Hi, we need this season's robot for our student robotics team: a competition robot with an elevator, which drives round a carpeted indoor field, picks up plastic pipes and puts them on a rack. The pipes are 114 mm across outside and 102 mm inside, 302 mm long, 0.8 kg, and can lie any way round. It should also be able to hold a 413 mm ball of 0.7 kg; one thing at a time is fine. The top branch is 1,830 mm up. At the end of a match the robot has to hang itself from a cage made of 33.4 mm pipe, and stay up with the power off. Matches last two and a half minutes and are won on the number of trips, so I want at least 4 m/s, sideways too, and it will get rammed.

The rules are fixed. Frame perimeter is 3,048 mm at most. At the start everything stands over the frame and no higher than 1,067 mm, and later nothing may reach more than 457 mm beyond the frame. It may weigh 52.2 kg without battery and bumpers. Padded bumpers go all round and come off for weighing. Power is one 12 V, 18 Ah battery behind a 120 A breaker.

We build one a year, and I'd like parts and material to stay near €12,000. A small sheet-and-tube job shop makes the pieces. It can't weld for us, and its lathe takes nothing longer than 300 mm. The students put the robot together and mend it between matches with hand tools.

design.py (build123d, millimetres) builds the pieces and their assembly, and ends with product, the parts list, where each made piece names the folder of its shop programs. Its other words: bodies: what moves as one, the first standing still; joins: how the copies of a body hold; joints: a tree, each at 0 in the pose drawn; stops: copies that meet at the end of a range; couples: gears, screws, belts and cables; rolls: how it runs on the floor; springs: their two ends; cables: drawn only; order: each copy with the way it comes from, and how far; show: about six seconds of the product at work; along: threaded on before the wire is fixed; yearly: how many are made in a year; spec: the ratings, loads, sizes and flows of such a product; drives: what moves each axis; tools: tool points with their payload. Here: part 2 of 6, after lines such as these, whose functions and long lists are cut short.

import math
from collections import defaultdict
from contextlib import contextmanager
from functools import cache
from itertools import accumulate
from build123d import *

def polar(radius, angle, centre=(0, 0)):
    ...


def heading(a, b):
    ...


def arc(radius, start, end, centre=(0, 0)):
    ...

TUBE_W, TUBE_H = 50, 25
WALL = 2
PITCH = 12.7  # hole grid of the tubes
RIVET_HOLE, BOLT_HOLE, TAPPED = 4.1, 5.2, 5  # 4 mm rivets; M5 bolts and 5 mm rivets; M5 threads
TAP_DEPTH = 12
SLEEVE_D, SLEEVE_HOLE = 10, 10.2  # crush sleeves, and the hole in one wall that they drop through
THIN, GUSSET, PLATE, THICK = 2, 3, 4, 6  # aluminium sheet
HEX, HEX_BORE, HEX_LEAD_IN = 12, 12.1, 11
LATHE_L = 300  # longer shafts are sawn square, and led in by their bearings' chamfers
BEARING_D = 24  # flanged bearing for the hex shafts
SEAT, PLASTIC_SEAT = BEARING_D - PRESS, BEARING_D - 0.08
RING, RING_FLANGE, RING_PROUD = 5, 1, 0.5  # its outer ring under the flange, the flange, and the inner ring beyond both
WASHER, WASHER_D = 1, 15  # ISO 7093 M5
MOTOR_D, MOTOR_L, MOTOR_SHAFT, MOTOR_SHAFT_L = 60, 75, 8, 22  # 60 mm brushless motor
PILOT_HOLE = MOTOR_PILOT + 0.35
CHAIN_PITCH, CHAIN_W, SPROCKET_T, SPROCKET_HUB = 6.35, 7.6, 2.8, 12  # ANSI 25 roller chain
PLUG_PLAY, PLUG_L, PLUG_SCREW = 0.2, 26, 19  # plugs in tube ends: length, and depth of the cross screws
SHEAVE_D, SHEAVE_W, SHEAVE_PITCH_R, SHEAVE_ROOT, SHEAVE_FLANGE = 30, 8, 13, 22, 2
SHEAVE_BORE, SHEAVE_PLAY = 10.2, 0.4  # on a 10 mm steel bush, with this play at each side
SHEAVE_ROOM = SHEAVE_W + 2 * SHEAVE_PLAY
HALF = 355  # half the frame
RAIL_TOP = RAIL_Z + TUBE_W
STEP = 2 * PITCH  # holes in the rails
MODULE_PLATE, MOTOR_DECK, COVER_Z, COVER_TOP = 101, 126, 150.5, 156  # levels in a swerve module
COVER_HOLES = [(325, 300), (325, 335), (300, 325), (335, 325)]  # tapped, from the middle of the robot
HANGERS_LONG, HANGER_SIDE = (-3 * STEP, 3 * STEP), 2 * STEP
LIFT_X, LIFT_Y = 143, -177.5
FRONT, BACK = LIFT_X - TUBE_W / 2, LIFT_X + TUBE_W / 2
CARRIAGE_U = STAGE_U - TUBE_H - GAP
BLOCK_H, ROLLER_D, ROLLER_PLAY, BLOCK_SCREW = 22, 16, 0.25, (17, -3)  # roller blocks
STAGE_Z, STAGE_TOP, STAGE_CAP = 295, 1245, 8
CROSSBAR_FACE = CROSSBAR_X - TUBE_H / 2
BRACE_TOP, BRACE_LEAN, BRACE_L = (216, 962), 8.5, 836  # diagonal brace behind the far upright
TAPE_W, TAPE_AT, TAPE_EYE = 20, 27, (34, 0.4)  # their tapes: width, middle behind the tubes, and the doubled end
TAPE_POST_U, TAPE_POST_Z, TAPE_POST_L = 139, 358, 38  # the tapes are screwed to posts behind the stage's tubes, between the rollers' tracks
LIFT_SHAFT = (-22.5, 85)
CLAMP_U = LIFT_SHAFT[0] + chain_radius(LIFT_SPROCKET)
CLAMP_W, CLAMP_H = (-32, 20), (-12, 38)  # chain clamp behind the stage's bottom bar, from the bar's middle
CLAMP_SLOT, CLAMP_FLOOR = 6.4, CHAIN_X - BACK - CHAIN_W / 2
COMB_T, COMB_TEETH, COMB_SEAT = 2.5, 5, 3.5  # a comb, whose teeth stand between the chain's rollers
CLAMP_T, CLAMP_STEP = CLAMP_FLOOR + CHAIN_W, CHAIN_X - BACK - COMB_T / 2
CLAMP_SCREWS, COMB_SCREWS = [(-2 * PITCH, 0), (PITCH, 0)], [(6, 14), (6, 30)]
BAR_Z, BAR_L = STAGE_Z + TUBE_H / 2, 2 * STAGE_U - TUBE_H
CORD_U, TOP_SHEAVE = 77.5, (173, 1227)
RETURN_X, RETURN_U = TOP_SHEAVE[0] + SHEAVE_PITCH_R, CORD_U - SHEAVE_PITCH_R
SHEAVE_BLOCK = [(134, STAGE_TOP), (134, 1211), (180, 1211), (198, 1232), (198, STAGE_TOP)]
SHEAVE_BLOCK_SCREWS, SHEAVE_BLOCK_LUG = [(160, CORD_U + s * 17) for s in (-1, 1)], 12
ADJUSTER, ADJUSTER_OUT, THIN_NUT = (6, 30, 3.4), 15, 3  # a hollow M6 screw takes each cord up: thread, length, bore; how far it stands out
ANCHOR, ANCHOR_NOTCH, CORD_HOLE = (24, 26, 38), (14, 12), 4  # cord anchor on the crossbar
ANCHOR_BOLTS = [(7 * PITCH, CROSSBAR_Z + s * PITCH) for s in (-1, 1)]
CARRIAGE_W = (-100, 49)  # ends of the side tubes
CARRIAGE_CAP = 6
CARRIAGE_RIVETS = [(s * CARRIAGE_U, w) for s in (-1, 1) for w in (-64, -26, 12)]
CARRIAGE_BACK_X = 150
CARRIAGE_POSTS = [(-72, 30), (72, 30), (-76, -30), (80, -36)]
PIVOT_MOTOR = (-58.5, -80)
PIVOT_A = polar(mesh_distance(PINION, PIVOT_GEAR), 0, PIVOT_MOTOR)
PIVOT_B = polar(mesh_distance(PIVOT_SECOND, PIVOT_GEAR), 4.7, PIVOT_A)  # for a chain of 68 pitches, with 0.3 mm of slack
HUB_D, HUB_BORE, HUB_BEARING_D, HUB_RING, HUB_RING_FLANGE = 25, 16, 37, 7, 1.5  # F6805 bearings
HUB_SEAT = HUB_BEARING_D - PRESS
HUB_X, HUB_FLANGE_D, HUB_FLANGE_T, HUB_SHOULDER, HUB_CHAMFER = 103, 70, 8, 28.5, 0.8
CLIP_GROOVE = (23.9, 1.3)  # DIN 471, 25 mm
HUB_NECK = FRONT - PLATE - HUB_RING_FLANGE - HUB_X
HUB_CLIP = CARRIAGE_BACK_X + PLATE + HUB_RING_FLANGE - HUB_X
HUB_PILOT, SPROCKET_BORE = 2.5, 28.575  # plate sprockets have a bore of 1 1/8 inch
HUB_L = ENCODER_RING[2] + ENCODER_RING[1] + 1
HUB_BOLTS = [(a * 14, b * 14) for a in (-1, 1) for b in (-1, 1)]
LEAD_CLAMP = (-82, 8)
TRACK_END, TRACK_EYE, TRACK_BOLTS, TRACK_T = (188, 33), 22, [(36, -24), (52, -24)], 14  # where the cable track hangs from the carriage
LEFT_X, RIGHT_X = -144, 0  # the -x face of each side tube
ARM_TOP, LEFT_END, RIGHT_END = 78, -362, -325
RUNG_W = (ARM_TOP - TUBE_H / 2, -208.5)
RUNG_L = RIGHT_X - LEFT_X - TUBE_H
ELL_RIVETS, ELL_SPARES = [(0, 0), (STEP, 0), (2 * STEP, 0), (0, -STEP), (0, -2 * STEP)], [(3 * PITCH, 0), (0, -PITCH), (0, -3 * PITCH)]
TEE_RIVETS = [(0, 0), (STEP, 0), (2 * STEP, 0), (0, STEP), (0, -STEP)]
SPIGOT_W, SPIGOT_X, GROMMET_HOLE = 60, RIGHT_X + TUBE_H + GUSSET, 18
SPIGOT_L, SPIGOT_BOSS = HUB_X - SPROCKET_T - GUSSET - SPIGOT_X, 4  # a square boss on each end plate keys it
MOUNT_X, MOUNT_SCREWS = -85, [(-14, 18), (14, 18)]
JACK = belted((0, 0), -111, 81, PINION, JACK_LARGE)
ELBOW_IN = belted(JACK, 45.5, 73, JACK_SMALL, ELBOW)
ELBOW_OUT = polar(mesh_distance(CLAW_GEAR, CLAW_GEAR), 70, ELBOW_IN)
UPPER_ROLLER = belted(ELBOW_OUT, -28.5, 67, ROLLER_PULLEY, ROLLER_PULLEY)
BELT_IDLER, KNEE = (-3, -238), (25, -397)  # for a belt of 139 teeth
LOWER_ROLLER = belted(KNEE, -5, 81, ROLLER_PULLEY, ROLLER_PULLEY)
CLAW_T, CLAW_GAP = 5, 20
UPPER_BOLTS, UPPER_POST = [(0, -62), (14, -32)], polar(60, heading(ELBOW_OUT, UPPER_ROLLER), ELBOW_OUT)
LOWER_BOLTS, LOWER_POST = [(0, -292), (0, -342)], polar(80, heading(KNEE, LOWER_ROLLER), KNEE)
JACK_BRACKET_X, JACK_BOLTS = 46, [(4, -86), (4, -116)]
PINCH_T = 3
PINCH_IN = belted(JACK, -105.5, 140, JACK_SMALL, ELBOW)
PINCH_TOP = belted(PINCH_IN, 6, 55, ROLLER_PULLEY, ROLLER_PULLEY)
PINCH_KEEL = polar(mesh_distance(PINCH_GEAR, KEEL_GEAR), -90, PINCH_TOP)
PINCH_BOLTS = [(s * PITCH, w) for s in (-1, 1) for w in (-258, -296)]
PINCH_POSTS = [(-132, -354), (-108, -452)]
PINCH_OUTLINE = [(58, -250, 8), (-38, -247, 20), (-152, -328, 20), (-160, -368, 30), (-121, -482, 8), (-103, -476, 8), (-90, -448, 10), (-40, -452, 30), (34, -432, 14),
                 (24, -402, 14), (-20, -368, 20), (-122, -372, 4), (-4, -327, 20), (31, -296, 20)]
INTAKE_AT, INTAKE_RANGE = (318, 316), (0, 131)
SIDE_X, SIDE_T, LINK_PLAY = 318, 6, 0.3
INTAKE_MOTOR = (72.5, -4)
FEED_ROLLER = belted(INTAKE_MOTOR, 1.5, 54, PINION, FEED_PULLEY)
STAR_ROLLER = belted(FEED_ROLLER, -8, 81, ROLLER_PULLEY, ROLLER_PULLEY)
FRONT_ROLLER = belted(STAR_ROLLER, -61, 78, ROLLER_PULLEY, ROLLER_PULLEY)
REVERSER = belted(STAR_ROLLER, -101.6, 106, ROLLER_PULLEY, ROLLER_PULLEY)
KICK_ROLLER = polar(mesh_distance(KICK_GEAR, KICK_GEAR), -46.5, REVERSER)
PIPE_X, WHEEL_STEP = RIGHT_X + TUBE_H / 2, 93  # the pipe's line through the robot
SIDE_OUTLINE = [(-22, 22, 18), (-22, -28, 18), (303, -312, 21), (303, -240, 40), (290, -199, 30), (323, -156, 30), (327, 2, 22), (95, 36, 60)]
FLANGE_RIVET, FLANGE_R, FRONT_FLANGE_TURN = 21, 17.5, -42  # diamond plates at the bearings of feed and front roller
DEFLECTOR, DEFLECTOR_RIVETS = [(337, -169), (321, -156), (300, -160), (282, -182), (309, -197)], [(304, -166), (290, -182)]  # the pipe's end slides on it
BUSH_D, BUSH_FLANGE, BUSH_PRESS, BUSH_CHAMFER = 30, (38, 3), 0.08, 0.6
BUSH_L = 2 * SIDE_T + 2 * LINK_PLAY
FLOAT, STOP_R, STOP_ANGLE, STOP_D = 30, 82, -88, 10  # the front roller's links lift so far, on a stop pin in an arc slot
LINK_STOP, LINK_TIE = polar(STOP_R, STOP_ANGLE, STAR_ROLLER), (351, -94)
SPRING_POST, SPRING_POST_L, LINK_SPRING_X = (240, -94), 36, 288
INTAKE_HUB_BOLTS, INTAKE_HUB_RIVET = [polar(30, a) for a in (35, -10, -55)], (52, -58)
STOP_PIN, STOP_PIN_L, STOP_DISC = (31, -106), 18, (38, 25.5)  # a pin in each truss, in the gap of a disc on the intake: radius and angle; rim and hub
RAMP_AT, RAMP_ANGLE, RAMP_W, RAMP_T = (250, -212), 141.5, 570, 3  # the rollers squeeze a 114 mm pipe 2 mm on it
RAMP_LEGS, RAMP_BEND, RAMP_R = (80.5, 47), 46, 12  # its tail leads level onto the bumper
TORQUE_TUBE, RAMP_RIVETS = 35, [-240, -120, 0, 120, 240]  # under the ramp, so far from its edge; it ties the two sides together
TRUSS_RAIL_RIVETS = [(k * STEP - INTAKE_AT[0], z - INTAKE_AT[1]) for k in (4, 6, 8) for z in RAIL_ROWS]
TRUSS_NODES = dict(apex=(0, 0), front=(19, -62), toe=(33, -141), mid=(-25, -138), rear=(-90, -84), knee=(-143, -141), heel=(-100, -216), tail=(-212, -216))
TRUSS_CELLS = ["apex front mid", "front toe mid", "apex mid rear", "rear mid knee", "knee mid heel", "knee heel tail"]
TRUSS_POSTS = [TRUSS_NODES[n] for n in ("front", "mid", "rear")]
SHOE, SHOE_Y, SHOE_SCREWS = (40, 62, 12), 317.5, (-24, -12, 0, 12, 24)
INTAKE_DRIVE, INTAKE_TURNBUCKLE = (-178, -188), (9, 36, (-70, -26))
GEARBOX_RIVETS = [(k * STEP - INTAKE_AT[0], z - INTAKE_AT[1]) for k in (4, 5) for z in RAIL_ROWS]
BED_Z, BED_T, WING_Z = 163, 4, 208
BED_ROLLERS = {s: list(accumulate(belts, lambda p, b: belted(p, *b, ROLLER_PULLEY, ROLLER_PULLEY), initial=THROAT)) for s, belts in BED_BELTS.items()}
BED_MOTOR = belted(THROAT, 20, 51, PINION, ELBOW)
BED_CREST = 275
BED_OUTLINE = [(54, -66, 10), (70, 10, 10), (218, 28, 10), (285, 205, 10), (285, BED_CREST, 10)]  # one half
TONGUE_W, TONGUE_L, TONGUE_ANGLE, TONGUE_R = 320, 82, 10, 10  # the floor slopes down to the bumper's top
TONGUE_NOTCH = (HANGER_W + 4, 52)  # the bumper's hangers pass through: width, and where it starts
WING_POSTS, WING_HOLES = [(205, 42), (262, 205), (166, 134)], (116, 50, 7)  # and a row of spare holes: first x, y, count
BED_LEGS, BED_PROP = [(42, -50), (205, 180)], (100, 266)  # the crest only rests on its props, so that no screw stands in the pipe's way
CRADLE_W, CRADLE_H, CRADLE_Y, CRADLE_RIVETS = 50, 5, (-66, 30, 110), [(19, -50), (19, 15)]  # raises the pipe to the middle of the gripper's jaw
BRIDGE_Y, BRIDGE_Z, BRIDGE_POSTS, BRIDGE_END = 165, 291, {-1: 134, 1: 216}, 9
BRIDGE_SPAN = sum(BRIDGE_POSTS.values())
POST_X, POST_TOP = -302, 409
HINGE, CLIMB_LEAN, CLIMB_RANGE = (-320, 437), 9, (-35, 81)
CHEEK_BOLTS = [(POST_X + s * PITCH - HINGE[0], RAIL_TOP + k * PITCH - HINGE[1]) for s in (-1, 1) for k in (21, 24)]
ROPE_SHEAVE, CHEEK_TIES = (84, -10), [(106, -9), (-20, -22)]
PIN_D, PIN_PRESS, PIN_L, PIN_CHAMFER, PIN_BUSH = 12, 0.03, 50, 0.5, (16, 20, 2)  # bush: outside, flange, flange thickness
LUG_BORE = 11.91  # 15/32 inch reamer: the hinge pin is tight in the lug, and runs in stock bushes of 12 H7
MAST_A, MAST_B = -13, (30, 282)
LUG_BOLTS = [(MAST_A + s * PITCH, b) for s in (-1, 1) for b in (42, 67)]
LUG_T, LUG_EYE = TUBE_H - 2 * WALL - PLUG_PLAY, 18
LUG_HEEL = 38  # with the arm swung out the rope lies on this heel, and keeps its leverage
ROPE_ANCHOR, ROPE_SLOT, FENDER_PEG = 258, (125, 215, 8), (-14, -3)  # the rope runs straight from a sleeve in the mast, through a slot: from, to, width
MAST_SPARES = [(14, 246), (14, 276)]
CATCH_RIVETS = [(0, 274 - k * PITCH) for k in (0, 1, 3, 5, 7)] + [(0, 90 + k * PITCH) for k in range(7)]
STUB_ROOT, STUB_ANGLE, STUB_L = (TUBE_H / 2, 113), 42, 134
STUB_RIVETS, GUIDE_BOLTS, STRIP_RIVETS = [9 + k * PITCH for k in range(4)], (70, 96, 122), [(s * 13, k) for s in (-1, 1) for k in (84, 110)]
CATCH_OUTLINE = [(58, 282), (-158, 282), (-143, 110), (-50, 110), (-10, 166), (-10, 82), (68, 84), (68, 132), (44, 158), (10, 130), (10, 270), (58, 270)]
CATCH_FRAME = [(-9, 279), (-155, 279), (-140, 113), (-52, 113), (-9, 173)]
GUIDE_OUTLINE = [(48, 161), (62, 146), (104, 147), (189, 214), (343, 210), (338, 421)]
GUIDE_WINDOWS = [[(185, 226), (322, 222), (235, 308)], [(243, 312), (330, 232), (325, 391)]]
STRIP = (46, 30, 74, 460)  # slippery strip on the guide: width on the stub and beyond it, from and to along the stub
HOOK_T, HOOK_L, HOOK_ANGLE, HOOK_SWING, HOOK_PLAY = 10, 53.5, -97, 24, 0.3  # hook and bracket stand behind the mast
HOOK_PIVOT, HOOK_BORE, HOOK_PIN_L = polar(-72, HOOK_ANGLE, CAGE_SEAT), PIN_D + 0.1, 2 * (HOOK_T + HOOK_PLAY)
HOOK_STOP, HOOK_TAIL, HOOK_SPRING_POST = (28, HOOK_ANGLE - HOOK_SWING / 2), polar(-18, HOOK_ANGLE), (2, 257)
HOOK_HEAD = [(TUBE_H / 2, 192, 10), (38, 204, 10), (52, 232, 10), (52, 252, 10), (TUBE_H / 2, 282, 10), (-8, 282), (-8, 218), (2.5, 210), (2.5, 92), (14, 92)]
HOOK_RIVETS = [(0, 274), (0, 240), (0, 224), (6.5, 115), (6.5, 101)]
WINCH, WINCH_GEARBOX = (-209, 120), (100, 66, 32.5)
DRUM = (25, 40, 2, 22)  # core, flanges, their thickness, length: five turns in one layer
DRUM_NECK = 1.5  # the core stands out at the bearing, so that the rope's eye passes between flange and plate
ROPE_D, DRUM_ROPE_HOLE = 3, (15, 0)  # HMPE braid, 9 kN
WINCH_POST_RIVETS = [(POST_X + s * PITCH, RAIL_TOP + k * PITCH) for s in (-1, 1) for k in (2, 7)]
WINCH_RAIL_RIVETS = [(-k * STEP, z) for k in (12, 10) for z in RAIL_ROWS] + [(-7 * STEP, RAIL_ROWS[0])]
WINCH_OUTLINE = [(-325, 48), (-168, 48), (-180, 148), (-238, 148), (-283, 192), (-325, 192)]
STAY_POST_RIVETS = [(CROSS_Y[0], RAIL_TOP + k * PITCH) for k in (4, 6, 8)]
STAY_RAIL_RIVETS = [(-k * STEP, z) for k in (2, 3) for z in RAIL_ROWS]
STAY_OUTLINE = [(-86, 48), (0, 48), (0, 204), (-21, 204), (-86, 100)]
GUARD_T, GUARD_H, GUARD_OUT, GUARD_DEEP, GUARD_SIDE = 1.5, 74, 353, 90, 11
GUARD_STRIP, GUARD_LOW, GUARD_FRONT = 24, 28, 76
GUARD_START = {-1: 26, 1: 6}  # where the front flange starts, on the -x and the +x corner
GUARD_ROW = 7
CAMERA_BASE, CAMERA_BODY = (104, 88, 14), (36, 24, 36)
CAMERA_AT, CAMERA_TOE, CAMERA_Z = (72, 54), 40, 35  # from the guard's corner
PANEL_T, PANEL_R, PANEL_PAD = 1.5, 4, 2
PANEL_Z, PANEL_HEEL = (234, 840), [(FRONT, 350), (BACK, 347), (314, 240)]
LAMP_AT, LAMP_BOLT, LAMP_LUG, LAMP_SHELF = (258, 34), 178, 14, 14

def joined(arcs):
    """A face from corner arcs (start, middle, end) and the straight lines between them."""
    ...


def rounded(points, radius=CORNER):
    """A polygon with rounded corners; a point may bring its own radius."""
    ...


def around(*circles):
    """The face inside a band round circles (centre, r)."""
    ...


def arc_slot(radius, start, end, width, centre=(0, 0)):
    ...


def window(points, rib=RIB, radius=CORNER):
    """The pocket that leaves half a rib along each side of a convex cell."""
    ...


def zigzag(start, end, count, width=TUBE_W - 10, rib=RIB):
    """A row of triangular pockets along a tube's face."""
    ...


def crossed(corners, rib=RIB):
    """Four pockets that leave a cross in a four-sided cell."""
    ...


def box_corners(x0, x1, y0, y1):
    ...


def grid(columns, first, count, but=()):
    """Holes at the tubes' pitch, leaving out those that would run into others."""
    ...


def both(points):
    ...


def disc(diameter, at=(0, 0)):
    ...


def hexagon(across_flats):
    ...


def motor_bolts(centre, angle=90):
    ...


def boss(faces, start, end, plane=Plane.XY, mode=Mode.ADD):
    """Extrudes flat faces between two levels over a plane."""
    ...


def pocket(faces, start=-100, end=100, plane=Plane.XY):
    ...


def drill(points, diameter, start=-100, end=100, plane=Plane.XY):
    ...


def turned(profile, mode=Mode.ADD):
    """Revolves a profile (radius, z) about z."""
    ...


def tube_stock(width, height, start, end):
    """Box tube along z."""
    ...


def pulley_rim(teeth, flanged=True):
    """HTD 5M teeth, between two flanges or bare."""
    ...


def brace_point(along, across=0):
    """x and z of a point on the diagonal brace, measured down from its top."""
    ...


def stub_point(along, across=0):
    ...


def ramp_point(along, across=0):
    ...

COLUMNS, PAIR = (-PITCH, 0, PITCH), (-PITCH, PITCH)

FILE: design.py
def make_chain_clamp():
    """The chain lies between the comb, on the step, and the back of the slot."""
    with BuildPart() as clamp:
        boss(rounded(box_corners(*CLAMP_W, *CLAMP_H)), 0, CLAMP_T)
        pocket(rounded(box_corners(CLAMP_U - CLAMP_SLOT / 2, CLAMP_U + CLAMP_SLOT / 2, -TUBE_W, TUBE_W), 0), CLAMP_FLOOR)
        pocket(rounded(box_corners(CLAMP_U, TUBE_W, -TUBE_W, TUBE_W), 0), CLAMP_STEP)
        drill(CLAMP_SCREWS + COMB_SCREWS, TAPPED)
    return clamp.part


def make_chain_comb():
    first = (LIFT_SHAFT[1] - BAR_Z) % CHAIN_PITCH + CHAIN_PITCH  # a roller of the chain
    rollers = [first + k * CHAIN_PITCH for k in range(COMB_TEETH - 1)]
    low, high, tip = rollers[0] - CHAIN_PITCH + COMB_SEAT / 2, rollers[-1] + CHAIN_PITCH - COMB_SEAT / 2, CLAMP_U - CLAMP_SLOT / 2 + 0.4
    with BuildPart() as comb:
        boss(rounded([(tip, low, 0), (CLAMP_W[1] - 6, low), (CLAMP_W[1] - 6, high), (tip, high, 0)]), 0, COMB_T)
        pocket([around(((CLAMP_U, v), COMB_SEAT / 2), ((tip - 2, v), COMB_SEAT / 2)) for v in rollers])
        drill(COMB_SCREWS, BOLT_HOLE)
    return comb.part


def make_tape_post():
    """Its flats look along u; the spring's tape is screwed to one."""
    with BuildPart() as post:
        boss(hexagon(HEX), 0, TAPE_POST_L)
        drill([(0, 0)], TAPPED, 0, TAP_DEPTH)
        drill([(0, TAPE_AT)], TAPPED, plane=Plane.XZ)
    return post.part


def make_cord_anchor():
    deep, wide, high = ANCHOR
    u = ANCHOR_BOLTS[0][0]
    with BuildPart() as anchor:
        boss(rounded(box_corners(u + 7 - wide, u + 7, -high / 2, high / 2)), 0, deep)
        pocket(rounded(box_corners(u - wide, u + wide, -ANCHOR_NOTCH[0] / 2, ANCHOR_NOTCH[0] / 2), 0), 0, ANCHOR_NOTCH[1])  # room for the knots
        drill([(u, z) for z in PAIR], TAPPED, deep - TAP_DEPTH, deep)
        drill([(CORD_U, RETURN_X - CROSSBAR_FACE + deep)], CORD_HOLE, plane=Plane.XZ)
    return anchor.part


def make_sheave():
    r, groove, f = SHEAVE_D / 2, SHEAVE_ROOT / 2, SHEAVE_FLANGE
    with BuildPart() as sheave:
        turned([(SHEAVE_BORE / 2, 0), (r, 0), (r, f), (groove, f), (groove, SHEAVE_W - f), (r, SHEAVE_W - f), (r, SHEAVE_W), (SHEAVE_BORE / 2, SHEAVE_W)])
    return sheave.part


def make_sheave_block():
    x, z = TOP_SHEAVE
    with BuildPart() as block:
        boss(rounded([(a - x, b - z) for a, b in SHEAVE_BLOCK], 2), -9, 9)
        boss(rounded(box_corners(SHEAVE_BLOCK[0][0] - x, BACK + 2 - x, STAGE_TOP - SHEAVE_BLOCK_LUG - z, STAGE_TOP - z), 2), -25, 25)
        pocket(rounded(box_corners(-18, 18, -30, SHEAVE_D / 2 + 1), 6), -SHEAVE_ROOM / 2, SHEAVE_ROOM / 2)
        drill([(0, 0)], BOLT_HOLE + 0.2)
        drill([(a - x, CORD_U - u) for a, u in SHEAVE_BLOCK_SCREWS], BOLT_HOLE + 0.2, plane=Plane.XZ)
    return block.part


def make_lamp_bracket():
    lamp = (LAMP_AT[0] - brace_point(LAMP_BOLT)[0], LAMP_AT[1])
    with BuildPart() as bracket:
        boss(rounded(box_corners(-LAMP_LUG / 2, LAMP_LUG / 2, 0, lamp[1]), 1), -LAMP_SHELF / 2, LAMP_SHELF / 2)
        boss(disc(34, lamp), -LAMP_SHELF / 2, LAMP_SHELF / 2)
        drill([lamp], 22.4)
        drill([(0, 0)], 6, -12, 0, Plane.XZ)
    return bracket.part


# ================================================================ made pieces: carriage
CARRIAGE_END = CARRIAGE_U + TUBE_H / 2
CARRIAGE_SCREWS_W = (CARRIAGE_W[0] + PLUG_SCREW, CARRIAGE_W[1] - PLUG_SCREW)
CARRIAGE_CAP_SCREWS = both([(BLOCK_SCREW[0], s * (CARRIAGE_U + BLOCK_SCREW[1])) for s in (-1, 1)])
LIFT_CORD = (TOP_SHEAVE[0] - SHEAVE_PITCH_R - LIFT_X, CORD_U)
TRACK_X = CARRIAGE_BACK_X + PLATE
TRACK_HOLE, RETURN_CORD = (TRACK_END[0] - TRACK_X, TRACK_END[1]), (RETURN_X - TRACK_X, RETURN_U - SHEAVE_PITCH_R)


def make_carriage_tube():
    with BuildPart() as tube:
        tube_stock(TUBE_W, TUBE_H, *CARRIAGE_W)
        drill([(x, w) for x in PAIR for w in CARRIAGE_SCREWS_W], BOLT_HOLE, plane=Plane.XZ)
        drill([(0, w) for u, w in CARRIAGE_RIVETS if u > 0], RIVET_HOLE, plane=Plane.YZ)
    return tube.part


def make_carriage_front():
    low, high = CARRIAGE_W
    half = [(96, low - 21), (96, low), (CARRIAGE_END, low), (CARRIAGE_END, high), (96, high), (96, high + 20)]
    cells = [[(-88, 64), (-60, 42), (-8, 64)], [(88, 64), (60, 42), (8, 64)], [(-54, 38), (0, 60), (54, 38), (0, 22)], [(-62, 20), (-24, 10), (-24, -20), (-62, -22)],
             [(90, 18), (24, 18), (24, -14), (90, -26)], [(-46, -28), (0, -24), (66, -28), (50, -60), (-20, -58)], [(92, -46), (56, -66), (56, -96), (92, -114)], [(-20, -116), (11, -86), (50, -116)]]
    with BuildPart() as plate:
        boss(rounded(half + [(-u, w) for u, w in half[::-1]], 2), 0, PLATE)
        pocket([window(c) for c in cells])
        drill([(0, 0)], HUB_SEAT)
        drill([PIVOT_A, PIVOT_B], SEAT)
        drill([PIVOT_MOTOR], MOTOR_D + 1)
        drill(CARRIAGE_RIVETS, RIVET_HOLE)
        drill(CARRIAGE_POSTS + [LEAD_CLAMP], BOLT_HOLE)
    return plate.part


def make_carriage_back():
    """Carries the pivot's motor and the rear bearings"""
    cells = [[(-80, 22), (-24, 22), (-24, -14), (-68, -22)], [(82, 22), (24, 22), (24, -12), (82, -12)], [(-66, -30), (0, -24), (26, -34), (20, -60), (-40, -50)], [(82, -46), (56, -62), (56, -96), (82, -104)]]
    with BuildPart() as plate:
        boss(rounded(box_corners(-87, 87, -114, 40), 8), 0, PLATE)
        pocket([window(c) for c in cells])
        drill([(0, 0)], HUB_SEAT)
        drill([PIVOT_A, PIVOT_B], SEAT)
        drill([PIVOT_MOTOR], PILOT_HOLE)
        drill(CARRIAGE_POSTS + TRACK_BOLTS + motor_bolts(PIVOT_MOTOR), BOLT_HOLE)
    return plate.part


def make_carriage_cap():
    with BuildPart() as cap:
        boss(rounded(box_corners(-TUBE_W / 2, TUBE_W / 2, -CARRIAGE_END, CARRIAGE_END)), 0, CARRIAGE_CAP)
        pocket(zigzag(-90, 66, 4))
        drill(CARRIAGE_CAP_SCREWS, BOLT_HOLE)
        drill([LIFT_CORD], ADJUSTER[0])
    return cap.part


def make_pivot_hub():
    r, bore, groove = HUB_D / 2, HUB_BORE / 2, CLIP_GROOVE[0] / 2
    with BuildPart() as hub:
        turned([(bore, -HUB_PILOT), (HUB_SHOULDER / 2, -HUB_PILOT), (HUB_SHOULDER / 2, 0), (HUB_FLANGE_D / 2, 0), (HUB_FLANGE_D / 2, HUB_FLANGE_T), (HUB_SHOULDER / 2, HUB_FLANGE_T), (HUB_SHOULDER / 2, HUB_NECK), (r, HUB_NECK),
                (r, HUB_CLIP), (groove, HUB_CLIP), (groove, HUB_CLIP + CLIP_GROOVE[1]), (r, HUB_CLIP + CLIP_GROOVE[1]), (r, HUB_L - HUB_CHAMFER), (r - HUB_CHAMFER, HUB_L), (bore, HUB_L)])
        drill(HUB_BOLTS, TAPPED)
    return hub.part


def make_track_bracket():
    """Holds the moving end of the cable track and the return cord"""
    with BuildPart() as bracket:
        boss(rounded(box_corners(0, CROSSBAR_FACE - 2 - TRACK_X, TRACK_END[1] - 15, TRACK_BOLTS[1][0] + 7)), 0, TRACK_T)
        drill([TRACK_HOLE], TRACK_EYE)
        drill([RETURN_CORD], ADJUSTER[0])
        drill([(u, TRACK_T / 2) for u, _ in TRACK_BOLTS], TAPPED, 0, TAP_DEPTH + 2, Plane.YZ)
    return bracket.part


def make_lead_clamp():
    with BuildPart() as clamp:
        boss(around(((0, 9), 6), ((-4, 0), 9), ((0, -20), 6)), 0, 5)
        drill([(0, 0)], BOLT_HOLE + 0.2)
    return clamp.part


# ================================================================ made pieces: arm
def arm_rivets():
    return [(0, RUNG_W[0] + w) for x, w in ELL_RIVETS + ELL_SPARES if x == 0] + [(0, RUNG_W[1] + w) for x, w in TEE_RIVETS if x == 0]


def make_left_arm_tube():
    with BuildPart() as tube:
        tube_stock(TUBE_H, TUBE_W, LEFT_END, ARM_TOP)
        pocket(crossed(box_corners(-21, 21, 28, 74))[1::2] + zigzag(-226, -74, 4), plane=Plane.YZ)
        drill(MOUNT_SCREWS + UPPER_BOLTS + LOWER_BOLTS + [BELT_IDLER], BOLT_HOLE, plane=Plane.YZ)
        drill(UPPER_BOLTS + LOWER_BOLTS + [BELT_IDLER], SLEEVE_HOLE, end=0, plane=Plane.YZ)
        drill(MOUNT_SCREWS, SLEEVE_HOLE, 0, plane=Plane.YZ)
        drill(arm_rivets() + grid([0], RUNG_W[1] - 11 * PITCH, 10) + grid([0], RUNG_W[1] + 2 * PITCH, 15), RIVET_HOLE, plane=Plane.XZ)
    return tube.part


def make_right_arm_tube():
    with BuildPart() as tube:
        tube_stock(TUBE_H, TUBE_W, RIGHT_END, ARM_TOP)
        pocket(zigzag(-80, -26, 1) + zigzag(-246, -124, 3), plane=Plane.YZ)
        drill(HUB_BOLTS + JACK_BOLTS + PINCH_BOLTS, BOLT_HOLE, plane=Plane.YZ)
        drill(HUB_BOLTS + JACK_BOLTS + PINCH_BOLTS, SLEEVE_HOLE, 0, plane=Plane.YZ)
        drill([(0, 0)], HUB_BORE, 0, plane=Plane.YZ)  # the leads come in from the hub
        drill([(0, -8)], 15, 0, plane=Plane.XZ)  # and leave toward the motor
        drill(arm_rivets(), RIVET_HOLE, plane=Plane.XZ)
    return tube.part


def make_arm_rung():
    reach = (RUNG_L + TUBE_H) / 2
    with BuildPart() as tube:
        tube_stock(TUBE_W, TUBE_H, -RUNG_L / 2, RUNG_L / 2)
        pocket(zigzag(4 - RUNG_L / 2, RUNG_L / 2 - 4, 3), plane=Plane.XZ)
        drill([(0, s * (reach - k * PITCH)) for s in (-1, 1) for k in range(2, 6)] + [(0, 0)], RIVET_HOLE, plane=Plane.YZ)
    return tube.part


def make_corner_gusset():
    h, leg = TUBE_H / 2, 2 * STEP + 8
    with BuildPart() as gusset:
        boss(rounded([(-h, h), (-h, -leg), (h, -leg), (h, -h), (leg, -h), (leg, h)]), 0, THIN)
        drill(ELL_RIVETS + ELL_SPARES, RIVET_HOLE)
    return gusset.part


def make_tee_gusset():
    h, leg, bar = TUBE_H / 2, 2 * STEP + 8, STEP + 9
    with BuildPart() as gusset:
        boss(rounded([(-h, bar), (-h, -bar), (h, -bar), (h, -h), (leg, -h), (leg, h), (h, h), (h, bar)]), 0, THIN)
        drill(TEE_RIVETS, RIVET_HOLE)
    return gusset.part


def make_spigot():
    pockets = crossed(box_corners(4 - SPIGOT_W / 2, SPIGOT_W / 2 - 4, 6, SPIGOT_L - 6))
    with BuildPart() as tube:
        tube_stock(SPIGOT_W, SPIGOT_W, 0, SPIGOT_L)
        pocket(pockets, plane=Plane.YZ)
    return tube.part


def make_spigot_plate():
    half, key = SPIGOT_W / 2 + 1, (SPIGOT_W - 2 * WALL - PLUG_PLAY) / 2
    with BuildPart() as plate:
        boss(rounded(box_corners(-half, half, -half, half)), 0, GUSSET)
        boss(rounded(box_corners(-key, key, -key, key)), GUSSET, GUSSET + SPIGOT_BOSS)
        drill([(0, 0)], GROMMET_HOLE)
        drill(HUB_BOLTS, BOLT_HOLE)
    return plate.part


def make_motor_mount():
    r, depth = MOTOR_D / 2 + 1, MOUNT_X - LEFT_X - TUBE_H
    with BuildPart() as mount:
        boss(disc(2 * r), 0, depth)
        pocket(rounded(box_corners(-2 * r, 2 * r, -2 * r, 6), 0), 0, depth - PLATE)  # open below for the belt
        drill([(0, 0)], 26, 0, depth - PLATE)
        drill([(0, 0)], PILOT_HOLE + 0.2)
        drill(motor_bolts((0, 0), 0), BOLT_HOLE + 0.2)
        drill(MOUNT_SCREWS, 6, 0, 14)
    return mount.part


def make_upper_claw():
    with BuildPart() as plate:
        boss(around((JACK, 17), ((86, -56), -24), (UPPER_ROLLER, 21), (ELBOW_OUT, 19)), 0, CLAW_T)
        drill([JACK, ELBOW_IN, ELBOW_OUT, UPPER_ROLLER], PLASTIC_SEAT)
        drill(UPPER_BOLTS + [UPPER_POST], BOLT_HOLE)
    return plate.part


def make_lower_claw():
    with BuildPart() as plate:
        boss(around((LOWER_BOLTS[0], 21), (KNEE, 27), (LOWER_ROLLER, 21), ((66, -352), -24)), 0, CLAW_T)
        drill([KNEE, LOWER_ROLLER], PLASTIC_SEAT)
        drill(LOWER_BOLTS + [LOWER_POST], BOLT_HOLE)
    return plate.part


def make_jack_bracket():
    with BuildPart() as plate:
        boss(around((JACK, 18), (JACK_BOLTS[1], 9), (JACK_BOLTS[0], 9)), 0, GUSSET)
        drill([JACK], SEAT)
        drill(JACK_BOLTS, BOLT_HOLE)
    return plate.part


def make_pinch_plate():
    """The lower jaw goes into the pipe, where its four wheels press on the 102 mm bore; the pipe's end seats in the notch."""
    with BuildPart() as plate:
        boss(rounded(PINCH_OUTLINE), 0, PINCH_T)
        drill([PINCH_IN, PINCH_TOP, PINCH_KEEL], SEAT)
        drill(PINCH_BOLTS + PINCH_POSTS, BOLT_HOLE)
    return plate.part


def make_hex_shaft(length):
    r, far = HEX_LEAD_IN / 2, HEX
    with BuildPart() as shaft:
        boss(hexagon(HEX), 0, length)
        for end, inward in ((0, 1), (length, -1)) if length <= LATHE_L else ():
            turned([(r, end), (far, end), (far, end + inward * (far - r))], Mode.SUBTRACT)
        drill([(0, 0)], TAPPED, 0, TAP_DEPTH)
        drill([(0, 0)], TAPPED, length - TAP_DEPTH, length)
    return shaft.part


def make_pulley(teeth):
    with BuildPart() as pulley:
        pulley_rim(teeth)
        pocket(hexagon(HEX_BORE + 0.1))
    return pulley.part


# ================================================================ made pieces: intake and roller bed
STOP_PIN_AT, TORQUE_TUBE_AT = polar(*STOP_PIN), ramp_point(TORQUE_TUBE, -TUBE_H / 2)
TORQUE_TUBE_SCREWS = [ramp_point(TORQUE_TUBE + s, -TUBE_H / 2) for s in PAIR]


def truss_pockets(count):
    pocket([window([TRUSS_NODES[n] for n in cell.split()], 7) for cell in TRUSS_CELLS[:count]])
    boss([disc(BEARING_D + 8), disc(20, STOP_PIN_AT)] + [disc(15, p) for p in TRUSS_POSTS], 0, GUSSET)
    drill(TRUSS_POSTS, BOLT_HOLE)


def make_intake_truss():
    shoe_w = COVER_TOP + SHOE[2] / 2 - INTAKE_AT[1]
    with BuildPart() as truss:
        boss(around(((0, 0), 17), ((-222, -226), 6), ((-222, -262), 6), ((-108, -262), 6), ((-80, -238), -20), ((-22, -180), -20), ((34, shoe_w), 6)), 0, GUSSET)
        truss_pockets(6)
        drill([(0, 0)], SEAT)
        drill(TRUSS_RAIL_RIVETS + [STOP_PIN_AT] + [(SHOE_Y - INTAKE_AT[0] + y, shoe_w) for y in SHOE_SCREWS], BOLT_HOLE)
    return truss.part

def make_truss_doubler():
    with BuildPart() as doubler:
        boss(around(((0, 0), 17), (TRUSS_NODES["knee"], 6), (TRUSS_NODES["toe"], 6)), 0, GUSSET)
        truss_pockets(4)
        drill([(0, 0)], 19)
        drill([STOP_PIN_AT], SLEEVE_HOLE)
    return doubler.part


SHOE_BOLTS = [(HALF - x, y - SHOE_Y) for x, y in COVER_HOLES[:2]]


def make_truss_shoe():
    wide, long, high = SHOE
    with BuildPart() as shoe:
        boss(rounded(box_corners(0, wide, -long / 2, long / 2)), 0, high)
        drill(SHOE_BOLTS, BOLT_HOLE)
        drill([(y, high / 2) for y in SHOE_SCREWS], TAPPED, 0, TAP_DEPTH, Plane.YZ)
    return shoe.part


def make_gearbox_plate():
    """Carries the intake's gearbox on the inside of the rail"""
    u, w = INTAKE_DRIVE
    with BuildPart() as plate:
        boss(rounded([(u - 48, w - 80), (u - 4, w - 80), (u - 4, w - 28, 3), (u + 26, w - 28), (u + 26, w + 26), (u - 26, w + 26), (u - 48, w - 34)], 5), 0, PLATE)
        drill([INTAKE_DRIVE], PILOT_HOLE)
        drill(GEARBOX_RIVETS + motor_bolts(INTAKE_DRIVE, 45), BOLT_HOLE)
    return plate.part


def flange_rivets(centre, turn):
    return [polar(FLANGE_RIVET, turn + a, centre) for a in (0, 180)]


def make_intake_side():
    with BuildPart() as side:
        boss(rounded(SIDE_OUTLINE), 0, SIDE_T)
        drill([FEED_ROLLER, REVERSER, KICK_ROLLER], PLASTIC_SEAT)
        drill([(0, 0)], BEARING_D + 0.3)
        drill([STAR_ROLLER], BUSH_D)
        drill([INTAKE_MOTOR], PILOT_HOLE)
        drill(INTAKE_HUB_BOLTS + TORQUE_TUBE_SCREWS + motor_bolts(INTAKE_MOTOR) + [INTAKE_HUB_RIVET, LINK_STOP, SPRING_POST], BOLT_HOLE)
        drill(flange_rivets(FEED_ROLLER, 0) + DEFLECTOR_RIVETS, RIVET_HOLE)
    return side.part


def make_intake_hub():
    """Spreads the pivot's torque into the side plate."""
    with BuildPart() as hub:
        boss(around(((0, 0), 18), (INTAKE_HUB_RIVET, 7), ((80, -30), 7), ((80, 24), 7)), 0, GUSSET)
        pocket([window(cell) for cell in ([(32, 22), (37, 0), (59, 0), (66, 28)], [(38, -4), (24, -33), (47, -52), (66, -34), (58, -4)])])
        drill([(0, 0)], SEAT)
        drill([INTAKE_MOTOR], PILOT_HOLE)
        drill(INTAKE_HUB_BOLTS + motor_bolts(INTAKE_MOTOR) + [INTAKE_HUB_RIVET], BOLT_HOLE)
    return hub.part


def make_stop_disc():
    """The ends of its rim meet the pin in the truss when the intake is down and when it is stowed."""
    (radius, angle), (rim, hub) = STOP_PIN, STOP_DISC
    beside = math.degrees(math.asin(STOP_D / 2 / radius))
    down, stowed = angle + beside - INTAKE_RANGE[0], angle + 360 - beside - INTAKE_RANGE[1]
    with BuildPart() as stop:
        boss(joined([arc(rim, down, stowed), arc(hub, stowed, down + 360)]), 0, THICK)
        drill([(0, 0)], SEAT)
        drill(INTAKE_HUB_BOLTS, TAPPED)
    return stop.part


def make_bearing_flange():
    ears = flange_rivets((0, 0), 0)
    with BuildPart() as flange:
        boss(around((ears[0], 6), ((0, 0), FLANGE_R), (ears[1], 6), ((0, 0), FLANGE_R)), 0, THIN)
        drill([(0, 0)], SEAT)
        drill(ears, RIVET_HOLE)
    return flange.part


def make_deflector():
    with BuildPart() as deflector:
        boss(rounded(DEFLECTOR), 0, PLATE)
        drill(DEFLECTOR_RIVETS, RIVET_HOLE)
    return deflector.part


def make_intake_link():
    with BuildPart() as link:
        boss(around((STAR_ROLLER, 23), (polar(STOP_R, STOP_ANGLE - FLOAT, STAR_ROLLER), 12), (FRONT_ROLLER, 28)), 0, SIDE_T)
        pocket(arc_slot(STOP_R, STOP_ANGLE - FLOAT, STOP_ANGLE, STOP_D + 0.4, STAR_ROLLER))
        drill([STAR_ROLLER], BUSH_D + 0.3)
        drill([FRONT_ROLLER], PLASTIC_SEAT)
        drill([LINK_TIE], BOLT_HOLE)
        drill(flange_rivets(FRONT_ROLLER, FRONT_FLANGE_TURN), RIVET_HOLE)
    return link.part


def make_link_bush():
    r, flange, bore, top = (BUSH_D + BUSH_PRESS) / 2, BUSH_FLANGE[0] / 2, SEAT / 2, BUSH_L + BUSH_FLANGE[1]
    with BuildPart() as bush:
        turned([(bore, 0), (r - BUSH_CHAMFER, 0), (r, BUSH_CHAMFER), (r, BUSH_L), (flange, BUSH_L), (flange, top), (bore, top)])
    return bush.part


def make_torque_tube():
    """The ramp lies on its +y wall."""
    with BuildPart() as tube:
        tube_stock(TUBE_W, TUBE_H, -SIDE_X, SIDE_X)
        drill([(0, z) for z in RAMP_RIVETS], RIVET_HOLE, end=0, plane=Plane.XZ)
        drill([(x, s * (SIDE_X - PLUG_SCREW)) for x in PAIR for s in (-1, 1)], BOLT_HOLE, 0, plane=Plane.XZ)
    return tube.part


def make_ramp():
    t, knee = RAMP_T, (RAMP_LEGS[0], 0)
    tail, over = polar(RAMP_LEGS[1], -RAMP_BEND, knee), polar(t / math.cos(math.radians(RAMP_BEND / 2)), 90 - RAMP_BEND / 2, knee)
    with BuildPart() as ramp:
        boss(rounded([(0, 0), (*knee, RAMP_R), tail, polar(t, 90 - RAMP_BEND, tail), (*over, RAMP_R + t), (0, t)], 0), -RAMP_W / 2, RAMP_W / 2, Plane.YZ)
        drill([(x, TORQUE_TUBE) for x in RAMP_RIVETS], RIVET_HOLE)
    return ramp.part


def handed(side, points):
    return [(side * x, y) for x, y in points]


BED_FLAT = BED_OUTLINE + [(-x, y, r) for x, y, r in BED_OUTLINE[::-1]]
BED_SEATS = [p for s, rollers in BED_ROLLERS.items() for p in handed(s, rollers)]
TONGUE = [(x - PIPE_X, y, r) for x, y, r in [(TONGUE_W / 2, 0, 0), (TONGUE_W / 2, TONGUE_L, 6), *(
    (x + s * TONGUE_NOTCH[0] / 2, y, 6) for x in HANGERS_LONG[::-1] for s in (1, -1) for y in (TONGUE_L, TONGUE_NOTCH[1])[::s]), (-TONGUE_W / 2, TONGUE_L, 6), (-TONGUE_W / 2, 0, 0)]]


def make_bed_floor():
    centre, end = (BED_CREST, -TONGUE_R), 90 - TONGUE_ANGLE
    with BuildPart() as floor:
        boss(rounded(BED_FLAT), 0, BED_T)
        boss(joined([arc(TONGUE_R + BED_T, end, 90, centre), arc(TONGUE_R, 90, end, centre)]), TONGUE[-1][0], TONGUE[0][0], Plane.YZ)
        boss(rounded(TONGUE), 0, BED_T, Plane((0, *polar(TONGUE_R, end, centre)), (1, 0, 0), (0, *polar(1, end))))
        drill(BED_SEATS, PLASTIC_SEAT)
        drill(both([BED_MOTOR]), PILOT_HOLE)
        drill(both(WING_POSTS + BED_LEGS + motor_bolts(BED_MOTOR)), BOLT_HOLE)
        drill(both(CRADLE_RIVETS), RIVET_HOLE)
    return floor.part


def make_cradle():
    end, top, toe = CRADLE_Y
    with BuildPart() as cradle:
        boss(rounded([(end, 0), (toe, 0), (toe, 0.8), (top, CRADLE_H), (end, CRADLE_H)], 0), -CRADLE_W / 2, CRADLE_W / 2, Plane.YZ)
        drill(both(CRADLE_RIVETS), RIVET_HOLE + 0.2)
    return cradle.part


def bed_wing(side):
    first, y, count = WING_HOLES
    with BuildPart() as wing:
        boss(around(*((p, 12) for p in WING_POSTS[:2]), *((p, 18) for p in BED_ROLLERS[side][::-1])), 0, BED_T)
        drill(BED_ROLLERS[side], PLASTIC_SEAT)
        drill(WING_POSTS + [(BRIDGE_POSTS[side], BRIDGE_Y)], BOLT_HOLE)
        drill([(first + k * PITCH, y) for k in range(count)], RIVET_HOLE)
        if side < 0:
            mirror(about=Plane.YZ, mode=Mode.REPLACE)
    return wing.part


def make_left_bed_wing():
    return bed_wing(-1)


def make_right_bed_wing():
    return bed_wing(1)


def make_bridge():
    """Its posts pass through the lower wall."""
    post = BRIDGE_SPAN / 2
    with BuildPart() as tube:
        tube_stock(TUBE_H, TUBE_H, -post - BRIDGE_END, post + BRIDGE_END)
        pocket(zigzag(4 - post, post - 4, 17, TUBE_H - 3, 5), plane=Plane.YZ)
        drill([(0, s * post) for s in (-1, 1)], BOLT_HOLE, plane=Plane.XZ)
        drill([(0, s * post) for s in (-1, 1)], SLEEVE_HOLE, 0, plane=Plane.XZ)
    return tube.part


# ================================================================ made pieces: climber
def make_climber_post():
    bolts = [(x + HINGE[0] - POST_X, z + HINGE[1]) for x, z in CHEEK_BOLTS]
    with BuildPart() as tube:
        tube_stock(TUBE_W, TUBE_H, RAIL_TOP, POST_TOP)
        drill(grid(COLUMNS, RAIL_TOP + PITCH, 24, bolts), RIVET_HOLE, plane=Plane.XZ)
        drill(bolts, BOLT_HOLE, plane=Plane.XZ)
        drill(bolts, SLEEVE_HOLE, end=0, plane=Plane.XZ)
        drill(grid([0], RAIL_TOP + PITCH, 24), RIVET_HOLE, plane=Plane.YZ)
    return tube.part


def make_post_stay():
    with BuildPart() as stay:
        boss(rounded(STAY_OUTLINE), 0, GUSSET)
        pocket(window([(-76, 100), (-26, 100), (-26, 180)]))
        drill(STAY_POST_RIVETS, RIVET_HOLE)
        drill(STAY_RAIL_RIVETS, BOLT_HOLE)
    return stay.part


def make_winch_plate():
    with BuildPart() as plate:
        boss(rounded(WINCH_OUTLINE, 6), 0, GUSSET)
        pocket([window([(-318, 176), (-302, 124), (-286, 176)]), window([(-282, 100), (-238, 100), (-238, 140), (-282, 184)])])
        drill([WINCH], SEAT)
        drill(WINCH_POST_RIVETS, RIVET_HOLE)
        drill(WINCH_RAIL_RIVETS + motor_bolts(WINCH, 135), BOLT_HOLE)
    return plate.part


def make_winch_drum():
    core, flange, thick, long = DRUM
    with BuildPart() as drum:
        turned([(0, 0), (core / 2, 0), (core / 2, DRUM_NECK), (flange / 2, DRUM_NECK), (flange / 2, DRUM_NECK + thick), (core / 2, DRUM_NECK + thick),
                (core / 2, long - thick), (flange / 2, long - thick), (flange / 2, long), (0, long)])
        pocket(hexagon(HEX_BORE))
        drill([DRUM_ROPE_HOLE], CORD_HOLE, DRUM_NECK, DRUM_NECK + thick)  # the rope is spliced through this hole, behind three dead turns
    return drum.part


def make_hinge_cheek():
    cells = [box_corners(7, 29, -71, -42), [(22, 10), (22, -26), (50, -20)], [(30, 11), (56, -18), (76, 0)], [(38, -34), (38, -70), (84, -24), (58, -24)], [(-18, -28), (1, -24), (1, -68)]]
    with BuildPart() as cheek:
        boss(around(((0, 0), 19), (CHEEK_TIES[1], 7), (CHEEK_BOLTS[0], 9), (CHEEK_BOLTS[2], 9), (CHEEK_TIES[0], 9)), 0, PLATE)
        pocket([window(c, 5, 2) for c in cells])
        drill([(0, 0)], PIN_BUSH[0])
        drill(CHEEK_BOLTS + CHEEK_TIES + [ROPE_SHEAVE], BOLT_HOLE)
    return cheek.part


def make_hinge_lug():
    half, r = (TUBE_W - 2 * WALL - PLUG_PLAY) / 2, LUG_EYE
    outline = [(-r, -r, r), (LUG_HEEL, -r, r), (LUG_HEEL, 14, 13), (MAST_A + half, 14, 8), (MAST_A + half, 78, 3), (MAST_A - half, 78, 3), (MAST_A - half, MAST_B[0], 3), (MAST_A, MAST_B[0], 6), (-r, 6, 12)]
    with BuildPart() as lug:
        boss(rounded(outline), 0, LUG_T)
        drill([(0, 0)], LUG_BORE)
        drill(LUG_BOLTS, TAPPED)
    return lug.part


def pressed_pin(bore, length):
    r = (bore + PIN_PRESS) / 2
    with BuildPart() as pin:
        turned([(0, 0), (r - PIN_CHAMFER, 0), (r, PIN_CHAMFER), (r, length - PIN_CHAMFER), (r - PIN_CHAMFER, length), (0, length)])
        drill([(0, 0)], TAPPED, length - TAP_DEPTH, length)
    return pin.part


def make_hinge_pin():
    return pressed_pin(LUG_BORE, PIN_L)


def make_hook_pin():
    return pressed_pin(PIN_D, HOOK_PIN_L)


def make_hinge_cap():
    with BuildPart() as cap:
        boss(disc(2 * LUG_EYE), 0, GUSSET)
        drill([(0, 0)], BOLT_HOLE)
    return cap.part


def make_climber_mast():
    low, high, wide = ROPE_SLOT
    with BuildPart() as tube:
        tube_stock(TUBE_W, TUBE_H, *MAST_B)
        drill([(a - MAST_A, b) for a, b in LUG_BOLTS] + [(0, ROPE_ANCHOR)], BOLT_HOLE, plane=Plane.XZ)
        drill([(0, ROPE_ANCHOR)], SLEEVE_HOLE, end=0, plane=Plane.XZ)
        drill([(FENDER_PEG[0], ROPE_ANCHOR - FENDER_PEG[1])], BOLT_HOLE, end=0, plane=Plane.XZ)
        drill(MAST_SPARES, RIVET_HOLE, 0, plane=Plane.XZ)
        drill(CATCH_RIVETS, BOLT_HOLE, end=0, plane=Plane.YZ)
        drill(grid([0], CATCH_RIVETS[5][1] - 4 * PITCH, 4), RIVET_HOLE, end=0, plane=Plane.YZ)
        drill(HOOK_RIVETS, BOLT_HOLE, 0, plane=Plane.YZ)
        pocket(rounded(box_corners(-wide / 2, wide / 2, low, high)), 0, plane=Plane.YZ)
    return tube.part


def make_climber_stub():
    slope = math.tan(math.radians(STUB_ANGLE))
    with BuildPart() as tube:
        tube_stock(TUBE_W, TUBE_H, -TUBE_H, STUB_L)
        pocket(rounded([(-TUBE_H, TUBE_H * slope), (TUBE_H, -TUBE_H * slope), (TUBE_H, -TUBE_W), (-TUBE_H, -TUBE_W)], 0), plane=Plane.YZ)
        drill([(0, s) for s in (*STUB_RIVETS, *GUIDE_BOLTS)], BOLT_HOLE, plane=Plane.YZ)
        drill([(0, s) for s in GUIDE_BOLTS], SLEEVE_HOLE, end=0, plane=Plane.YZ)
        drill(STRIP_RIVETS + grid([-15, 15], 24, 4), RIVET_HOLE, 0, plane=Plane.XZ)
        drill([(0, 44)], 16, 0, plane=Plane.XZ)
    return tube.part


def make_catch_frame():
    a, b, c, d, e = CATCH_FRAME
    middle = (-92, 172)
    with BuildPart() as frame:
        boss(rounded(CATCH_OUTLINE), 0, GUSSET)
        pocket([window(cell) for cell in ([a, b, middle], [b, c, middle], [c, (-62, 113), middle], [a, middle, (-62, 113), d, e], [(18, 92), (58, 92), (58, 128)])])
        drill(CATCH_RIVETS + [stub_point(s) for s in STUB_RIVETS], BOLT_HOLE)
    return frame.part


def make_cage_guide():
    with BuildPart() as guide:
        boss(rounded(GUIDE_OUTLINE, 4), 0, GUSSET)
        pocket([rounded(cell, 4) for cell in GUIDE_WINDOWS])
        drill([stub_point(s) for s in GUIDE_BOLTS], BOLT_HOLE)
    return guide.part


def make_guide_strip():
    wide, narrow, start, end = STRIP
    with BuildPart() as strip:
        boss(rounded([(-wide / 2, start), (wide / 2, start), (wide / 2, STUB_L - 12), (narrow - wide / 2, STUB_L + 16), (narrow - wide / 2, end - 24), (-wide / 2, end)], 4), 0, GUSSET)
        drill(STRIP_RIVETS, RIVET_HOLE)
    return strip.part


HOOK_STOP_AT = polar(*HOOK_STOP, HOOK_PIVOT)


def make_hook_bracket():
    """Ties stub and mast together on the side of the rope, and carries the hook."""
    jaw = STUB_RIVETS[-1] + 11
    with BuildPart() as bracket:
        boss(rounded(HOOK_HEAD + [stub_point(jaw, -TUBE_H / 2), stub_point(jaw, TUBE_H / 2), stub_point(TUBE_H / 2 * math.tan(math.radians(STUB_ANGLE)), TUBE_H / 2)]), 0, HOOK_T)
        drill([HOOK_PIVOT], PIN_D)
        drill(HOOK_RIVETS + [stub_point(s) for s in STUB_RIVETS], BOLT_HOLE)
        drill([HOOK_STOP_AT, HOOK_SPRING_POST], TAPPED)
    return bracket.part


def make_cage_hook():
    """The cage's pipe pushes it aside on its way in; it then stands as a strut between pipe and pin, which the load can't open."""
    radius, first = HOOK_STOP
    with BuildPart() as hook:
        boss(around((HOOK_TAIL, 7), ((0, 0), 12), (polar(radius, first), 10.5), (polar(HOOK_L, HOOK_ANGLE), 7.5), (polar(radius, first + HOOK_SWING), 10.5), ((0, 0), 12)), 0, HOOK_T)
        boss(disc(2 * HOOK_L), 0, HOOK_T, mode=Mode.INTERSECT)
        pocket(arc_slot(radius, first, first + HOOK_SWING, SLEEVE_D + 0.4))
        drill([(0, 0)], HOOK_BORE)
        drill([HOOK_TAIL], TAPPED)
    return hook.part


def make_mast_fender():
    """Turns the cage's pipe away from the mast's head, and bears no weight; its peg keeps it from turning."""
    with BuildPart() as fender:
        boss(around(((0, 0), 12), ((-12, -4), 8)), 0, 12)
        boss(around(((0, 0), 12), ((-17, 3), 8)), 12, 36)
        boss(disc(BOLT_HOLE - 0.4, FENDER_PEG), -GUSSET, 0)
        drill([(0, 0)], BOLT_HOLE + 0.2)
        drill([(0, 0)], 15.6, 20, 36)
    return fender.part


# ================================================================ made pieces: cameras and side panel
def guard_screws(side):
    """Along the front flange and along the side flange."""
    return (GUARD_START[side] + 6, GUARD_START[side] + GUARD_FRONT - 6), (GUARD_SIDE + 8, GUARD_DEEP - 8)


def guard_row(ends):
    return [(ends[0] + k * (ends[1] - ends[0]) / 5, GUARD_ROW) for k in range(6)]


def camera_guard(side):
    t, start, top = GUARD_T, GUARD_START[side], GUARD_H - GUARD_T
    fold = rounded([(0, top - t, 0), (0, GUARD_H, 2 * t), (2 * t, GUARD_H, 0), (2 * t, top, 0), (t, top, t), (t, top - t, 0)])
    front, flank = guard_screws(side)
    with BuildPart() as guard:
        boss(rounded(box_corners(2 * t, 2 * t + GUARD_FRONT, 2 * t, GUARD_DEEP), 0), top, GUARD_H)
        boss(fold, start, start + GUARD_STRIP, Plane.YZ)
        boss(fold, -GUARD_DEEP, -GUARD_SIDE, Plane.XZ)
        boss(rounded([(start, top - t, 0), (start, 0, 2), (start + GUARD_FRONT, 0, 2), (start + GUARD_FRONT, GUARD_LOW, 4), (start + GUARD_STRIP, GUARD_LOW, 8), (start + GUARD_STRIP, top - t, 0)]), -t, 0, Plane.XZ)
        boss(rounded([(GUARD_SIDE, top - t, 0), (GUARD_SIDE, 0, 2), (GUARD_DEEP, 0, 2), (GUARD_DEEP, top - t, 0)]), 0, t, Plane.YZ)
        drill(guard_row(front), 4.5, -t, 0, Plane.XZ)
        drill(guard_row(flank), 4.5, 0, t, Plane.YZ)
        if side > 0:
            mirror(about=Plane.YZ, mode=Mode.REPLACE)
    return guard.part


def make_left_guard():
    return camera_guard(-1)


def make_right_guard():
    return camera_guard(1)


CAMERA_BOLTS = [(GUARD_OUT - x, GUARD_OUT - y) for x, y in COVER_HOLES[::2]]


def camera_mount(side):
    wide, deep, high = CAMERA_BASE
    front, flank = guard_screws(side)
    with BuildPart() as mount:
        boss(rounded([(GUARD_T, GUARD_T), (wide, GUARD_T), (wide, deep - 24), (wide - 24, deep), (GUARD_T, deep)]), 0, high)
        boss(disc(26, CAMERA_AT), high, CAMERA_Z)
        pocket(rounded(box_corners(18, 40, 18, 40)))
        drill(CAMERA_BOLTS + [CAMERA_AT], BOLT_HOLE + 0.2)
        drill([CAMERA_AT], 11, 0, CAMERA_Z - 10)
        drill([(x, GUARD_ROW) for x in front], 3.3, -18, 0, Plane.XZ)
        drill([(y, GUARD_ROW) for y in flank], 3.3, 0, 18, Plane.YZ)
        if side > 0:
            mirror(about=Plane.YZ, mode=Mode.REPLACE)
    return mount.part


def make_left_camera_mount():
    return camera_mount(-1)


def make_right_camera_mount():
    return camera_mount(1)


PANEL_AT = brace_point((BRACE_TOP[1] - PANEL_Z[1]) / math.cos(math.radians(BRACE_LEAN)) + 2, TUBE_H / 2 + PANEL_PAD)
PANEL_L, PANEL_WING = (PANEL_Z[1] - PANEL_Z[0]) / math.cos(math.radians(BRACE_LEAN)), HALF + PANEL_PAD
PANEL_FACE = [polar(math.dist(PANEL_AT, p), heading(PANEL_AT, p) - BRACE_LEAN) for p in [(FRONT, PANEL_Z[1]), *PANEL_HEEL]]


def make_side_panel():
    """Folded along z, which leans with the brace."""
    r, t = PANEL_R, PANEL_T
    with BuildPart() as panel:
        boss(rounded([(-r, 0, 0), *((*p, 4) for p in PANEL_FACE), (-r, -PANEL_L, 0)]), 0, t, Plane.XZ)
        boss(rounded([(-r, -t, 0), (t, -t, r + t), (t, PANEL_WING, 0), (0, PANEL_WING, 0), (0, 0, r), (-r, 0, 0)]), -PANEL_L, 0)
    return panel.part


# ================================================================ bought parts
def make_button_screw(length):
    with BuildPart() as screw:
        revolve(joined([((0, -length),) * 3, ((1.9, -length),) * 3, ((2.5, 0.6 - length),) * 3, ((2.5, 0),) * 3, ((4.75, 0),) * 3, ((4.75, 0.4), (3.6, 1.9), (1.9, 2.75)), ((0, 2.75),) * 3]).moved(Plane.XZ.location), Axis.Z)
        pocket(hexagon(3), 0.9, 3)
    return screw.part


def make_shaft_screw(length):
    """The origin is under its captive washer."""
    with BuildPart() as screw:
        boss(disc(WASHER_D), 0, WASHER)
        with Locations((0, 0, WASHER)):
            add(make_button_screw(length))
    return screw.part


def make_cap_screw(length):
    with BuildPart() as screw:
        turned([(0, -length), (1.9, -length), (2.5, 0.6 - length), (2.5, 0), (4.25, 0), (4.25, 4.5), (3.85, 5), (0, 5)])
        pocket(hexagon(4), 2.3, 5)
    return screw.part


def make_tapping_screw(length):
    with BuildPart() as screw:
        turned([(0, -length), (0.4, -length), (2.1, 3.4 - length), (2.1, 0), (4, 0), (4, 2), (2.6, 3.5), (0, 3.5)])
        pocket(rounded([(0.5, 0.5), (0.5, 2.2), (-0.5, 2.2), (-0.5, 0.5), (-2.2, 0.5), (-2.2, -0.5), (-0.5, -0.5), (-0.5, -2.2), (0.5, -2.2), (0.5, -0.5), (2.2, -0.5), (2.2, 0.5)], 0), 1.6, 4)
    return screw.part


def make_lock_nut():
    with BuildPart() as nut:
        boss(hexagon(8), 0, 4.7)
        boss(disc(7.5), 4.7, 6.2)
        drill([(0, 0)], TAPPED)
    return nut.part


def make_thin_nut():
    with BuildPart() as nut:
        boss(hexagon(10), 0, THIN_NUT)
        drill([(0, 0)], ADJUSTER[0])
    return nut.part


def make_cord_adjuster():
    """The cord runs through it, and is knotted behind its head."""
    d, length, bore = ADJUSTER
    with BuildPart() as adjuster:
        boss(hexagon(8), 0, 4)
        boss(disc(d), -length, 0)
        drill([(0, 0)], bore)
    return adjuster.part


def make_ring(outside, bore, length):
    """Washers, spacers, sleeves and rubber pads."""
    with BuildPart() as ring:
        boss(disc(outside), 0, length)
        if bore:
            drill([(0, 0)], bore, 0, length)
    return ring.part


def make_insert():
    with BuildPart() as insert:
        boss(disc(6), -8, 0)
        drill([(0, 0)], TAPPED)
    return insert.part


def make_rivet(d, grip):
    with BuildPart() as rivet:
        turned([(0, -grip - 3), (0.5 * d, -grip - 3), (0.72 * d, -grip), (d / 2, -grip), (d / 2, 0), (d, 0), (0.6 * d, 1.3), (0.25 * d, 1.4), (0.25 * d, 0.4), (0, 0.4)])
    return rivet.part


def make_standoff(length):
    with BuildPart() as standoff:
        boss(disc(10), 0, length)
        if length < 45:
            drill([(0, 0)], TAPPED, 0, length)
        else:
            drill([(0, 0)], TAPPED, 0, 16)
            drill([(0, 0)], TAPPED, length - 16, length)
    return standoff.part


def make_hex_ring(outside, length, bore=HEX_BORE):
    """Spacers, collars and roller sleeves for the hex shafts."""
    with BuildPart() as ring:
        boss(disc(outside), 0, length)
        pocket(hexagon(bore), 0, length)
    return ring.part


def make_shaft_collar():
    with BuildPart() as collar:
        add(make_hex_ring(24, 8, HEX))
        pocket(rounded(box_corners(0, 13, -0.5, 0.5), 0))
    return collar.part


def make_slit_ring(outside, bore, length):
    """A screw across the slit clamps it on its shaft."""
    with BuildPart() as ring:
        add(make_ring(outside, bore, length))
        pocket(rounded(box_corners(0, outside, -0.5, 0.5), 0))
    return ring.part


def make_outer_ring(outside, bore, deep, flange):
    with BuildPart() as ring:
        turned([(bore / 2, -deep), (outside / 2 - 0.3, -deep), (outside / 2, 0.3 - deep), (outside / 2, 0), (outside / 2 + 1.3, 0), (outside / 2 + 1.3, flange), (bore / 2, flange)])
        drill([(0, 0)], bore + 3, -3.55, -0.45)  # the raceway
    return ring.part


def make_inner_ring():
    with BuildPart() as ring:
        boss(disc(17), -RING - RING_PROUD, RING_FLANGE + RING_PROUD)
        boss(disc(20), -3.5, -0.5)  # the balls, as one ring
        pocket(hexagon(HEX + 0.04))
        chamfer(ring.edges().filter_by(GeomType.LINE).filter_by(Plane.XY), 0.4)
    return ring.part


def make_hub_inner_ring():
    with BuildPart() as ring:
        boss(disc(29), HUB_RING_FLANGE - HUB_RING, HUB_RING_FLANGE)
        boss(disc(32), -3.5, -0.5)
        drill([(0, 0)], HUB_D)
    return ring.part


def make_circlip():
    with BuildPart() as clip:
        boss(disc(30.5, (-0.6, 0)), 0, 1.2)
        drill([(0, 0)], CLIP_GROOVE[0])
        pocket(rounded(box_corners(0, 20, -1.5, 1.5), 0))
    return clip.part
